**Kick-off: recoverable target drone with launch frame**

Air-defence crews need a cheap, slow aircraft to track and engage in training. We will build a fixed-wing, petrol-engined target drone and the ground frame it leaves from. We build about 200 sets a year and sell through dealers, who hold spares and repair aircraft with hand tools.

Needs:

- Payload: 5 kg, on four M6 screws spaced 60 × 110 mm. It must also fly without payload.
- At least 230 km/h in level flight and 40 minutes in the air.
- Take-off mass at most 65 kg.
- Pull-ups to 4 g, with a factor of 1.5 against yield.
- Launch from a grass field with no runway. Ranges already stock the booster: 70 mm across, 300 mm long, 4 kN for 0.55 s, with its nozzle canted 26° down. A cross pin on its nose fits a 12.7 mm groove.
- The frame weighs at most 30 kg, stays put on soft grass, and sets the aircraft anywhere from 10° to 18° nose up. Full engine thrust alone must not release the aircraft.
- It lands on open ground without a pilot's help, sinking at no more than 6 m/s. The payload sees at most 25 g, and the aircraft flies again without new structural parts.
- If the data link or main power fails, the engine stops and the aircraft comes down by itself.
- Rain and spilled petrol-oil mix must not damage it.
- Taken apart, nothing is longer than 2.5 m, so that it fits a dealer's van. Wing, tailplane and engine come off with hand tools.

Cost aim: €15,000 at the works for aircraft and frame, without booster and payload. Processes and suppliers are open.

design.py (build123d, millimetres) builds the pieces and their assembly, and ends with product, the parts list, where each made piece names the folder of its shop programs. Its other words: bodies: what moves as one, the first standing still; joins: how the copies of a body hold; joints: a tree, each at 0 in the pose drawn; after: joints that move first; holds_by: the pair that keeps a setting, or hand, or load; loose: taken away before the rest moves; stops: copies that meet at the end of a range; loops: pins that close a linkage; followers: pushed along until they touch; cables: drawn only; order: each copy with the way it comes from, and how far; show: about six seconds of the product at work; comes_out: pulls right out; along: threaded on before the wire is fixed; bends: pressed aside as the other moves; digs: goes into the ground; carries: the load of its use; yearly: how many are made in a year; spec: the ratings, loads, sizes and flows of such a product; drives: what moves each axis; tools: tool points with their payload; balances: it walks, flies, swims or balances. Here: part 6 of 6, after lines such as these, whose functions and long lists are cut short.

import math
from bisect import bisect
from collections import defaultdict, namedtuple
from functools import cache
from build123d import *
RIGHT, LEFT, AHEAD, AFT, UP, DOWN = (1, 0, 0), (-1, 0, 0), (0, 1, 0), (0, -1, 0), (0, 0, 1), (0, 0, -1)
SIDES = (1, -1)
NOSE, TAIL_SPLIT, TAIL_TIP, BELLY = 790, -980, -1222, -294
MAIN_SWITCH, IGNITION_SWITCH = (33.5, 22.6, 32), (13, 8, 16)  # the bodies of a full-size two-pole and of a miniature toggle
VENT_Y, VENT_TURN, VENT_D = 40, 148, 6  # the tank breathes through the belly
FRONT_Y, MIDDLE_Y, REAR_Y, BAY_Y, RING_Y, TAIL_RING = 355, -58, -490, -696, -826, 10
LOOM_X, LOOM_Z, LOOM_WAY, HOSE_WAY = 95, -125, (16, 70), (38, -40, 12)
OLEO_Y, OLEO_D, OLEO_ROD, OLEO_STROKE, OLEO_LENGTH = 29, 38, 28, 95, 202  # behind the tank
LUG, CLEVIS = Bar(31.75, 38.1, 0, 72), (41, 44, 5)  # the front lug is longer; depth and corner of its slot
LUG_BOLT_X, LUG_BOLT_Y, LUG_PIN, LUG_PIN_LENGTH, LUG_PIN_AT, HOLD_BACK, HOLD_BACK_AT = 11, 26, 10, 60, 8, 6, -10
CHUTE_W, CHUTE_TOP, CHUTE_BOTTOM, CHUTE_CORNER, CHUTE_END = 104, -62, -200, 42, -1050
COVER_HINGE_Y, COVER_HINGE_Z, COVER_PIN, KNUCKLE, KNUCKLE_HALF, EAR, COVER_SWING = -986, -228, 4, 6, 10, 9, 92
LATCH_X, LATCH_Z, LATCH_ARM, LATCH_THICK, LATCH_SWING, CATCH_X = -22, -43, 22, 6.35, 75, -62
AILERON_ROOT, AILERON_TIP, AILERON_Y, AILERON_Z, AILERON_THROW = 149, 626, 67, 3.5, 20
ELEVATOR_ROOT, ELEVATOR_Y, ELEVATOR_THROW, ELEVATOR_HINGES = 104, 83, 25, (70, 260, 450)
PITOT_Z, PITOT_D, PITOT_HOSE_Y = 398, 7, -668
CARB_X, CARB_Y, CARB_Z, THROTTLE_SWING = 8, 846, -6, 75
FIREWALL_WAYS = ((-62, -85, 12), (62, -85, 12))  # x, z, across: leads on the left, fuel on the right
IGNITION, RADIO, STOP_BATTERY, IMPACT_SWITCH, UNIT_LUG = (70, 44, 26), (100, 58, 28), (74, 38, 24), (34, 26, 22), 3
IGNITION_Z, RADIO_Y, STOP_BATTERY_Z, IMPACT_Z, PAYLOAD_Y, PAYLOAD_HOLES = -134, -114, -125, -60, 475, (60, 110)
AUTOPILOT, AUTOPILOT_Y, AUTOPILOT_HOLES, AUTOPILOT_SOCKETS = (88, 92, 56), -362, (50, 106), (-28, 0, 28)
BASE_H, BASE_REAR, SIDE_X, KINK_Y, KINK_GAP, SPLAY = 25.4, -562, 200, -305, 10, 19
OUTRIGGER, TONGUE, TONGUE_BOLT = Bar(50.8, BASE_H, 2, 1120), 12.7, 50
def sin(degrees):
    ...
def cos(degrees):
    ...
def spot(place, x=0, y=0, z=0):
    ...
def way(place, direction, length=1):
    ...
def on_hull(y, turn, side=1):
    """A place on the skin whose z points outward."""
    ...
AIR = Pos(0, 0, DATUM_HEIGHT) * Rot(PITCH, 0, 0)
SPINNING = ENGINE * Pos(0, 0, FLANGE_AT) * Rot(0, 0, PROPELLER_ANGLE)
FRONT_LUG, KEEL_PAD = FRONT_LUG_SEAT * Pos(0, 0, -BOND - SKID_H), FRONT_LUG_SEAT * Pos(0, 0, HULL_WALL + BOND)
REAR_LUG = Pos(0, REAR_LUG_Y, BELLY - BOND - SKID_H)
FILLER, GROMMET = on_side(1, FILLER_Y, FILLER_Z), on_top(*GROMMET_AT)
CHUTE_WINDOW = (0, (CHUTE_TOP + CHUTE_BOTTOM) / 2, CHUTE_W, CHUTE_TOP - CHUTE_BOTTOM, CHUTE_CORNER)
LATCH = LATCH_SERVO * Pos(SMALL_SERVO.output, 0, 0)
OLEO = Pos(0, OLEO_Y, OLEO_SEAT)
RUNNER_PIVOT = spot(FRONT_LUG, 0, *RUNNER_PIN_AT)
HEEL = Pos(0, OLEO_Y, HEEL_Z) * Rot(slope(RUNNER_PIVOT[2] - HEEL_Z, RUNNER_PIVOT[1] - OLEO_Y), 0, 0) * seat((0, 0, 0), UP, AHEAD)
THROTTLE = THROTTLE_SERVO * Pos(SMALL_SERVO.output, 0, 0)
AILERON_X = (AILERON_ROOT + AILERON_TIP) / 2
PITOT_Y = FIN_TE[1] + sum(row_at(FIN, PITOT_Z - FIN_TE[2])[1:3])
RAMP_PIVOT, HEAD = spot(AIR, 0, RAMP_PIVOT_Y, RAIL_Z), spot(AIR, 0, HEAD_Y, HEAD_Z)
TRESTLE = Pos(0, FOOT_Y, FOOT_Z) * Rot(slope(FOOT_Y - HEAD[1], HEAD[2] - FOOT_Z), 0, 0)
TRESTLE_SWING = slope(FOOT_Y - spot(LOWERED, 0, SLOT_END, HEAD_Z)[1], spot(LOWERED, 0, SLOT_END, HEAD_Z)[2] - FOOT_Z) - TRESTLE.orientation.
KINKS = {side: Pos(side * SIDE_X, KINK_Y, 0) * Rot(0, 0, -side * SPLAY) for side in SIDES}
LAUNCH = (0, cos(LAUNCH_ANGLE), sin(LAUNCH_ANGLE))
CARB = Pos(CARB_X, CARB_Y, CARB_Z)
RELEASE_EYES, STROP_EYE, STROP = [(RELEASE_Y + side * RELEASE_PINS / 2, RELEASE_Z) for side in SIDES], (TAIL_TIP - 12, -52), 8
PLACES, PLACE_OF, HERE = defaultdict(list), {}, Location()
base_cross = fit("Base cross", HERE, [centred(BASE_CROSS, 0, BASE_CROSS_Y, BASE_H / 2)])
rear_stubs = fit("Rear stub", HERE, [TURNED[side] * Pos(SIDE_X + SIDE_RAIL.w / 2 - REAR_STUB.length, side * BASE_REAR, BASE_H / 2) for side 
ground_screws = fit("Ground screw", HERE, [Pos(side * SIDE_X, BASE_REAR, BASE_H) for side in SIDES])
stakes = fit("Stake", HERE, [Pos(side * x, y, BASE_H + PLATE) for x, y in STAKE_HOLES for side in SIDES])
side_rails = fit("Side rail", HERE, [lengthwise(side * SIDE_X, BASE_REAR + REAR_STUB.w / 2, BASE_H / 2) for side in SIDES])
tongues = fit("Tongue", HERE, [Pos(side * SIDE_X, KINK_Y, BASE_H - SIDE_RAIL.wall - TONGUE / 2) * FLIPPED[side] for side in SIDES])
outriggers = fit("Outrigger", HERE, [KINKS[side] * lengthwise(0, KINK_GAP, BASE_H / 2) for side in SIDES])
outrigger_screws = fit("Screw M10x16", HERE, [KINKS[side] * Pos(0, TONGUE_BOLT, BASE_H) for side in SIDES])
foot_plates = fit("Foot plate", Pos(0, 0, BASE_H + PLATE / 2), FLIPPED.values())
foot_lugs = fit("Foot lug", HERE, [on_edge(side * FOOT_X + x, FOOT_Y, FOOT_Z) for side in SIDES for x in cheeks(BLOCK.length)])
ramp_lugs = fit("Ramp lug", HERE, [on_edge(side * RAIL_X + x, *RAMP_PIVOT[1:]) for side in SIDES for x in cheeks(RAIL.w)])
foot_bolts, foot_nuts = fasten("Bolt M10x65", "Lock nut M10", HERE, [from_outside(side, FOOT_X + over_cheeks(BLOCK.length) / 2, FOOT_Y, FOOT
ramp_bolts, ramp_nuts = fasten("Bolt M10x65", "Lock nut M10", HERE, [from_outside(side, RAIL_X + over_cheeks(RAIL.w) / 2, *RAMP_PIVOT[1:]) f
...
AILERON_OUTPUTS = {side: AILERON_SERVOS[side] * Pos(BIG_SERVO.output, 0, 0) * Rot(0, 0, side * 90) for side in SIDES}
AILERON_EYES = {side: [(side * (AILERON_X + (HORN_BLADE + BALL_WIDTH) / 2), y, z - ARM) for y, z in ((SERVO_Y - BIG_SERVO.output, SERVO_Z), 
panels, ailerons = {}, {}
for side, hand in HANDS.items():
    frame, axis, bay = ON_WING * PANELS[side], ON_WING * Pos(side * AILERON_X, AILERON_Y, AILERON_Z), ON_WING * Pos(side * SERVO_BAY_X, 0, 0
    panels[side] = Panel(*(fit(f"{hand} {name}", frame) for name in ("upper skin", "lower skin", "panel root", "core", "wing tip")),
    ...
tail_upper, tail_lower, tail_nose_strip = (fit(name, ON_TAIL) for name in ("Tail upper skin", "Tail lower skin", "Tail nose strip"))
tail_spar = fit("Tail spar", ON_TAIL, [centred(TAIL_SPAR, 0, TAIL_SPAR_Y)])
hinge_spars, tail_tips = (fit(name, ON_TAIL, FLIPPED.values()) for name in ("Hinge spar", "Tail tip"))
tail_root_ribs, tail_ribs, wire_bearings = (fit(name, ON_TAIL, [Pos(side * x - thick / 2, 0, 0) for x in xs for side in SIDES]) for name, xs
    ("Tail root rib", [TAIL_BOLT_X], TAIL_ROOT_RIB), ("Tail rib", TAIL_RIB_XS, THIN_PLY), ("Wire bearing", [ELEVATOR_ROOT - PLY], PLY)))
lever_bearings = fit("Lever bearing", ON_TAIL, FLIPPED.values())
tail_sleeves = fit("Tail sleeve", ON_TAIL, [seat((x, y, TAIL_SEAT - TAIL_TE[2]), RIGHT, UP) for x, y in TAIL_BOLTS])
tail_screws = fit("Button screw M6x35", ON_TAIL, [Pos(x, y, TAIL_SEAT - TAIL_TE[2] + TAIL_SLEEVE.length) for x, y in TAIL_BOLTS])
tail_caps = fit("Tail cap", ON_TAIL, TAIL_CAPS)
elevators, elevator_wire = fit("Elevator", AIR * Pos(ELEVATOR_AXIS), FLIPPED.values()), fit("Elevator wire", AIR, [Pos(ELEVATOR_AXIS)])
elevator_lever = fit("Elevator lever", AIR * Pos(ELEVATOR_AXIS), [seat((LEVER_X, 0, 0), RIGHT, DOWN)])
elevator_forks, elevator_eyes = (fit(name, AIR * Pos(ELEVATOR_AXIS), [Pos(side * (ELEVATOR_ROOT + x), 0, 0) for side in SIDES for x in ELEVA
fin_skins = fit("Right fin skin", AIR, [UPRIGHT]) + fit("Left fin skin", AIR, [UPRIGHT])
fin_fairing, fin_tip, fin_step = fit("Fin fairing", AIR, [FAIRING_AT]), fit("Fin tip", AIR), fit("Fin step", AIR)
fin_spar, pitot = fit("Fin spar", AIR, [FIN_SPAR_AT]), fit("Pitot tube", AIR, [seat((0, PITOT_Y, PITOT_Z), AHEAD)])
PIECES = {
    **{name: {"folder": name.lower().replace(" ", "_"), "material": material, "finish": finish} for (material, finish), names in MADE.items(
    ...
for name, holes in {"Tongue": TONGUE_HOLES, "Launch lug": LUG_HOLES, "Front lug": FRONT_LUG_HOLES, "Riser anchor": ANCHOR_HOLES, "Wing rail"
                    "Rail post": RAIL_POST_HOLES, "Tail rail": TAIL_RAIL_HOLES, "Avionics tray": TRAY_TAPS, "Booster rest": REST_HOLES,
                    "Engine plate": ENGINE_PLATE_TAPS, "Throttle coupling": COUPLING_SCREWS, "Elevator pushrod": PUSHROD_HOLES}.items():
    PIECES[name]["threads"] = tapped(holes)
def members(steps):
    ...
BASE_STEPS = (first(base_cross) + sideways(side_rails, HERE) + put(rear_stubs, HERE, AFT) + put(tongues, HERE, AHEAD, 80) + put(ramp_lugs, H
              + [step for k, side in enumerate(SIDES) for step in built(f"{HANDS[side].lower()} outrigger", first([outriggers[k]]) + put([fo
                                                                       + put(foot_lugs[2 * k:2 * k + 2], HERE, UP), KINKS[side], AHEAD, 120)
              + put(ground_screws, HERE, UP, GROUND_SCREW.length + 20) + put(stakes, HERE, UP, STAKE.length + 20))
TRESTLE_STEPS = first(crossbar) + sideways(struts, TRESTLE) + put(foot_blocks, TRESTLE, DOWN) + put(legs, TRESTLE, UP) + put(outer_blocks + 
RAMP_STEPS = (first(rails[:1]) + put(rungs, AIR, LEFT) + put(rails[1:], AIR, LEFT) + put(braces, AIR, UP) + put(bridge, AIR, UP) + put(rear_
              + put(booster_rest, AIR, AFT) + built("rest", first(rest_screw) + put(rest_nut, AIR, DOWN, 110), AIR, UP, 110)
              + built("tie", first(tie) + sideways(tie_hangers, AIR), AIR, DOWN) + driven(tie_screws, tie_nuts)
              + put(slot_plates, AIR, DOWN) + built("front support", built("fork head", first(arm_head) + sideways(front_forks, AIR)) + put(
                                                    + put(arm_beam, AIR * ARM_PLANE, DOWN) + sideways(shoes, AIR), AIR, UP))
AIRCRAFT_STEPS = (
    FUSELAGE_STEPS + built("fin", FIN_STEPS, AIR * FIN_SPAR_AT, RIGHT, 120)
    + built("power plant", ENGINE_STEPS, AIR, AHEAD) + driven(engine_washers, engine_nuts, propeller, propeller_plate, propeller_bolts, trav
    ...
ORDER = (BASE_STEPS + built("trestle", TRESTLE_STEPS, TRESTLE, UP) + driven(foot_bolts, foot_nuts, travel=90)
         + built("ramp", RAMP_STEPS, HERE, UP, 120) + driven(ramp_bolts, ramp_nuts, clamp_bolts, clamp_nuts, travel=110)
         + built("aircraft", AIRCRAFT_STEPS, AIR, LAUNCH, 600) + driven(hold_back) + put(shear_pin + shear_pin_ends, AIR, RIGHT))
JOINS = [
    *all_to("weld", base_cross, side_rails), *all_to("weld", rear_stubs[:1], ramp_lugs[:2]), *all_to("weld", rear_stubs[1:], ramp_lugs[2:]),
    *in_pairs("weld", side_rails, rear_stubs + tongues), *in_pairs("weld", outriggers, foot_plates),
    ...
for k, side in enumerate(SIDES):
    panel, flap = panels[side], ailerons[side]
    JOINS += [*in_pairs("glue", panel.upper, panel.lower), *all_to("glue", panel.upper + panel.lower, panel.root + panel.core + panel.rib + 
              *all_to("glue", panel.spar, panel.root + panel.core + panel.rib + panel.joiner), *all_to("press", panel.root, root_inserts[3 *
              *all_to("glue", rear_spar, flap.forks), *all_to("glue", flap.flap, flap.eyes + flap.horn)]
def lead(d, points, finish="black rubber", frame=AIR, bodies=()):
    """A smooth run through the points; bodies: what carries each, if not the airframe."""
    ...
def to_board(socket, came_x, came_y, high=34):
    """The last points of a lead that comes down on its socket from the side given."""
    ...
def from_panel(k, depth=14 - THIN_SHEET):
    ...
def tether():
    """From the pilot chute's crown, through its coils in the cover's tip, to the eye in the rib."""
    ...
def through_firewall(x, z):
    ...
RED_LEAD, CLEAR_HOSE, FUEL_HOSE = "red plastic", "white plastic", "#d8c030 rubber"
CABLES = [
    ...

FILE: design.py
    lead(5, [*from_panel(0, MAIN_SWITCH[2]), (-40, -530, -108), (-44, -500, -116), (-52, -465, -118), (-58, -320, -122), (-56, -250, -106), *to_board("switch", -16, -4, 40)], RED_LEAD),
    lead(3, [*from_panel(1, IGNITION_SWITCH[2]), (-57, -533, -122), (-56, -500, -122), (-58, -465, -125), (-56, -320, -130), *to_board("ignition switch", -12, -10, 26)], RED_LEAD),

    lead(5, [*from_panel(3), (-52, -535, -146), (-42, -505, -143), (-48, -465, -142), (-64, -320, -136), (-68, -235, -104), *to_board("ground power", -18, -10, 46)], RED_LEAD),
    lead(5, [*from_panel(4), (-44, -558, -134), (-6, -505, -140), (34, -465, -142), (56, -410, -140), (62, -280, -128), (48, -215, -96), *to_board("charge", 16, -6, 44)], RED_LEAD),
    *[lead(3, [spot(ANTENNAS[side], z=-10), spot(ANTENNAS[side], z=-16), (side * 66, -650, -158), (side * 56, -505, -157), (side * 58, -465, -157), (side * 68, -200, -162), (side * 58, -160, -140),
               *[(side * 36, RADIO_Y - 14, FLOOR_TOP + RADIO[2] + z) for z in (10, 0)]]) for side in SIDES],
    lead(8, [*[spot(STOPPER, r * sin(30), r * cos(30), 8) for r in (22, 30)], (32, 328, -36), *[(HOSE_WAY[0], y, HOSE_WAY[1]) for y in (FRONT_Y - 4, FRONT_Y + 16)], (74, 440, -82), (82, 560, -108),
             *through_firewall(*FIREWALL_WAYS[1][:2])[::-1], (70, 818, -62), (70, 830, -30), spot(CARB, 42, -12, -10), spot(CARB, 31, -12, -10)], FUEL_HOSE),
    # The strop, aramid of 35 kN, from the riser's eye to the swivel in the bag; the cover's tether; the lanyard of the left outrigger's screw
    lead(STROP, [(0, *STROP_EYE), (0, TAIL_TIP + 10, -58), (0, CHUTE_END - 60, -58), (0, TAIL_SPLIT - 60, -66), (0, TAIL_SPLIT - 30, -86)], "#c8b060 fabric", bodies=["airframe"] * 2 + ["parachute"] * 3),
    lead(2, tether(), "white fabric", bodies=["parachute"] + ["tail cover"] * (len(tether()) - 1)),
    lead(2, [spot(KINKS[-1], 8, TONGUE_BOLT, BASE_H + 3), (-186, -268, BASE_H + 5), (-182, -312, BASE_H + 4), (-206, -345, BASE_H + 3), (-218, -362, BASE_H + 1), (-217, -372, BASE_H / 2)], "steel", HERE, ["base"] * 6),
    lead(8, [*[spot(STOPPER, r * cos(45), -r * sin(45), 8) for r in (22, 30)], (32, 215, -35), (34, 90, -37), (34, 54, -39), (36, 18, -62), (52, 10, -92), *[spot(FILLER, z=-z) for z in (42, 29)]], FUEL_HOSE),
    lead(VENT_D, [spot(STOPPER, 0, -22, 8), spot(STOPPER, 0, -34, 8), (4, 110, -36), (8, 54, -39), (14, 10, -54), (28, -12, -100), (44, 4, -160), (50, 32, -215),
                  *[spot(on_hull(VENT_Y, VENT_TURN), z=z) for z in (-36, -9, -4, 6)]], FUEL_HOSE),
    lead(4, [(0, PITOT_Y - 18, PITOT_Z), (0, PITOT_Y - 21, PITOT_Z), (0, PITOT_Y - 34, PITOT_Z - 14), (0, -856, 350), (0, -692, 76), (0, -676, 40), (0, PITOT_HOSE_Y, 4), (6, -658, -13), (44, -620, -24), (54, -560, -64),
             (24, -512, -116), (4, -470, -120), *[spot(AUTOPILOT_AT, 0, -AUTOPILOT[1] / 2 - y, AUTOPILOT[2] - 14) for y in (18, 8)]], CLEAR_HOSE)]

# ================================================================ what moves
def hinge(name, on, frame, at, axis, travel=None, **how):
    return {"name": name, "type": "hinge", "on": on, "moves": name, "at": spot(frame, *at), "axis": way(frame, axis), **({"range": travel} if travel else {}), **how}


def drive(joint, by, rated, peak, speed):
    return {"joint": joint, "by": by, "rated": rated, "peak": peak, "speed": speed}


MOVING = {"propeller": crankshaft + propeller + propeller_plate + propeller_bolts, "throttle": throttle_output + coupling + set_screws + butterfly,
          "latch": latch_shaft + latch_arm + latch_washer + latch_screw, "tail cover": tail_cover + catch_insert + catch, "parachute": parachute + pilot_chute,
          "strut": oleo_rod + heel_screw + heel_nut, "runner": runner + runner_pin + sole + sole_inserts + sole_screws}
ORIGIN, LOOPS, SURFACE_JOINTS, SURFACE_DRIVES = (0, 0, 0), [], [], []


def control_surface(name, copies, frame, axis, throw, servo, arm, output, parts, rod, eyes):
    """A surface, its servo's arm, and the rod between them; the ball links move in one plane and stand as hinges."""
    for body, own, k in ((f"{name} servo", arm, 0), (name, copies, 1)):
        MOVING[body] = [*own, parts.balls[k], parts.screws[k], parts.nuts[k]]
    MOVING[f"{name} rod"] = rod + parts.links + parts.locks
    SURFACE_JOINTS.extend([hinge(name, "airframe", frame, axis, RIGHT, [-throw, throw]), hinge(f"{name} servo", "airframe", frame, spot(output), RIGHT),
                           hinge(f"{name} rod", f"{name} servo", frame, eyes[0], RIGHT)])
    LOOPS.append({"between": [f"{name} rod", name], "at": spot(frame, *eyes[1]), "axis": RIGHT})
    SURFACE_DRIVES.append(drive(name, servo + arm, 4, 8, 300))


for side, flap in ailerons.items():
    control_surface(f"{HANDS[side].lower()} aileron", flap.flap + flap.horn + flap.horn_screws + flap.eyes, ON_WING, (side * AILERON_X, AILERON_Y, AILERON_Z), AILERON_THROW,
                    flap.servo, flap.arm, AILERON_OUTPUTS[side], flap.linkage, flap.rod, AILERON_EYES[side])
control_surface("elevator", elevators + elevator_wire + elevator_lever + elevator_eyes, AIR, ELEVATOR_AXIS, ELEVATOR_THROW,
                elevator_servo, elevator_arm, ELEVATOR_OUTPUT, elevator_linkage, pushrod + pushrod_studs, ELEVATOR_EYES)
LAUNCH_RUN, PIN_RUN, CHUTE_RUN = 1400, 70, 330

product = {
    "name": "Low-speed target drone on its launch frame",
    "yearly": 200,
    "pieces": PIECES,
    "bodies": {"base": members(BASE_STEPS) + foot_bolts + foot_nuts + ramp_bolts + ramp_nuts, "trestle": members(TRESTLE_STEPS) + clamp_bolts + clamp_nuts,
               "ramp": members(RAMP_STEPS) + shear_pin_ends, "hold-back pin": hold_back,
               "airframe": [copy for copy in members(AIRCRAFT_STEPS) + shear_pin if not any(copy in copies for copies in MOVING.values())], **MOVING},
    "joins": JOINS,
    "joints": [
        hinge("trestle", "base", TRESTLE, ORIGIN, RIGHT, [0, TRESTLE_SWING], holds_by=[outer_blocks[0], slot_plates[0]]),
        hinge("ramp", "base", HERE, RAMP_PIVOT, RIGHT),
        # This pin secures the aircraft while it is worked on, and is taken out by hand before the run-up; from then on the shear pin holds
        {"name": "hold-back pin", "type": "slide", "on": "ramp", "moves": "hold-back pin", "at": spot(PLACE_OF[hold_back[0]]), "axis": RIGHT, "range": [0, PIN_RUN], "loose": True},
        # The forks guide the first 22 mm; the rest is free flight, drawn straight
        {"name": "launch", "type": "slide", "on": "ramp", "moves": "airframe", "at": spot(AIR * REAR_LUG, 0, LUG_PIN_AT, -LUG.w / 2), "axis": way(AIR, LAUNCH),
         "range": [0, LAUNCH_RUN], "comes_out": True, "holds_by": "load", "after": {"hold-back pin": PIN_RUN}},
        hinge("propeller", "airframe", AIR * SPINNING, ORIGIN, UP),
        hinge("throttle", "airframe", AIR * THROTTLE, ORIGIN, UP, [0, THROTTLE_SWING]),
        *SURFACE_JOINTS,
        # The ground pushes the strut in, and its gas pushes it out again
        {"name": "strut", "type": "slide", "on": "airframe", "moves": "strut", "at": spot(AIR * OLEO), "axis": way(AIR, UP), "range": [0, OLEO_STROKE], "holds_by": "load"},
        hinge("runner", "strut", AIR * HEEL, ORIGIN, AFT),
        hinge("latch", "airframe", AIR * LATCH, ORIGIN, UP, [0, LATCH_SWING]),
        hinge("tail cover", "airframe", AIR, (0, COVER_HINGE_Y, COVER_HINGE_Z), RIGHT, [0, COVER_SWING], holds_by=latch_arm + catch,
              after={"hold-back pin": PIN_RUN, "launch": LAUNCH_RUN, "latch": LATCH_SWING}),
        {"name": "parachute", "type": "slide", "on": "airframe", "moves": "parachute", "at": spot(AIR, 0, BAY_Y, CHUTE_WINDOW[1]), "axis": way(AIR, AFT), "range": [0, CHUTE_RUN],
         "comes_out": True}],
    "followers": [{"joint": "parachute", "between": pilot_chute + tail_cover, "toward": 1}],
    "stops": [{"joint": "trestle", "at": at, "between": [clamp_bolts[0], slot_plates[0]]} for at in (0, TRESTLE_SWING)]
    + [{"joint": "launch", "at": 0, "between": [lug_pins[1], rear_forks[0]]}, {"joint": "parachute", "at": 0, "between": parachute + bay_bulkhead},
       {"joint": "tail cover", "at": COVER_SWING, "between": tail_cover + right_shell}]
    + [{"joint": "strut", "at": at, "between": oleo_rod + oleo} for at in (0, OLEO_STROKE)],
    "loops": [{"between": ["ramp", "trestle"], "type": "slot", "at": HEAD, "axis": RIGHT, "along": way(AIR, AHEAD)},
              {"between": ["airframe", "runner"], "type": "slot", "at": spot(AIR, *RUNNER_PIVOT), "axis": RIGHT, "along": way(AIR * FRONT_LUG, AHEAD)}, *LOOPS],
    "bends": [riser + tail_cover],
    "drives": [drive("propeller", engine + crankshaft, 20, 24, 7200 * 6), drive("throttle", throttle_servo + throttle_output, 1, 3, 150), *SURFACE_DRIVES,
               drive("latch", latch_servo + latch_shaft, 1, 3, 150)],
    "tools": [{"on": nose_floor[0], "at": spot(AIR, 0, PAYLOAD_Y, NOSE_FLOOR_TOP), "payload_kg": 5}],
    "balances": True,
    "digs": ground_screws + stakes,
    "carries": [{"on": nose_floor, "newtons": 150}],  # the payload at 3 g
    "cables": CABLES,
    "order": ORDER,
    "show": [{"move": {"propeller": 360, "right aileron": AILERON_THROW, "left aileron": -AILERON_THROW, "elevator": ELEVATOR_THROW}, "seconds": 1},
             {"move": {"propeller": 1080, "right aileron": -AILERON_THROW, "left aileron": AILERON_THROW, "elevator": -ELEVATOR_THROW, "hold-back pin": PIN_RUN}, "seconds": 1},
             {"move": {"propeller": 2160, "right aileron": 0, "left aileron": 0, "elevator": 0, "throttle": THROTTLE_SWING}, "seconds": 0.8},
             {"move": {"propeller": 4320, "launch": LAUNCH_RUN, "elevator": -10}, "seconds": 1.5},
             {"move": {"propeller": 4680, "throttle": 0, "elevator": 0, "latch": LATCH_SWING}, "seconds": 0.6},
             {"move": {"tail cover": COVER_SWING}, "seconds": 1.2},
             {"move": {"strut": OLEO_STROKE}, "seconds": 0.3},
             {"move": {"strut": 0}, "seconds": 0.5}],
    "spec": {"grams": 47000 + 22000, "size": [2800, None, None], "volts": 26,
             "loads": [{"on": propeller[0], "newtons": 450, "way": way(AIR, AHEAD), "at": spot(AIR * SPINNING)}],  # static thrust
             "flows": [{"of": "air", "bar": 0.05, "in": spot(AIR * CARB, z=30), "out": spot(AIR * CARB, z=-17),
                        "open": {"throttle": THROTTLE_SWING}, "shut": {"throttle": 0}, "bore": 8}]}}  # through the carburettor; shut is idle, with 0.3 round the butterfly
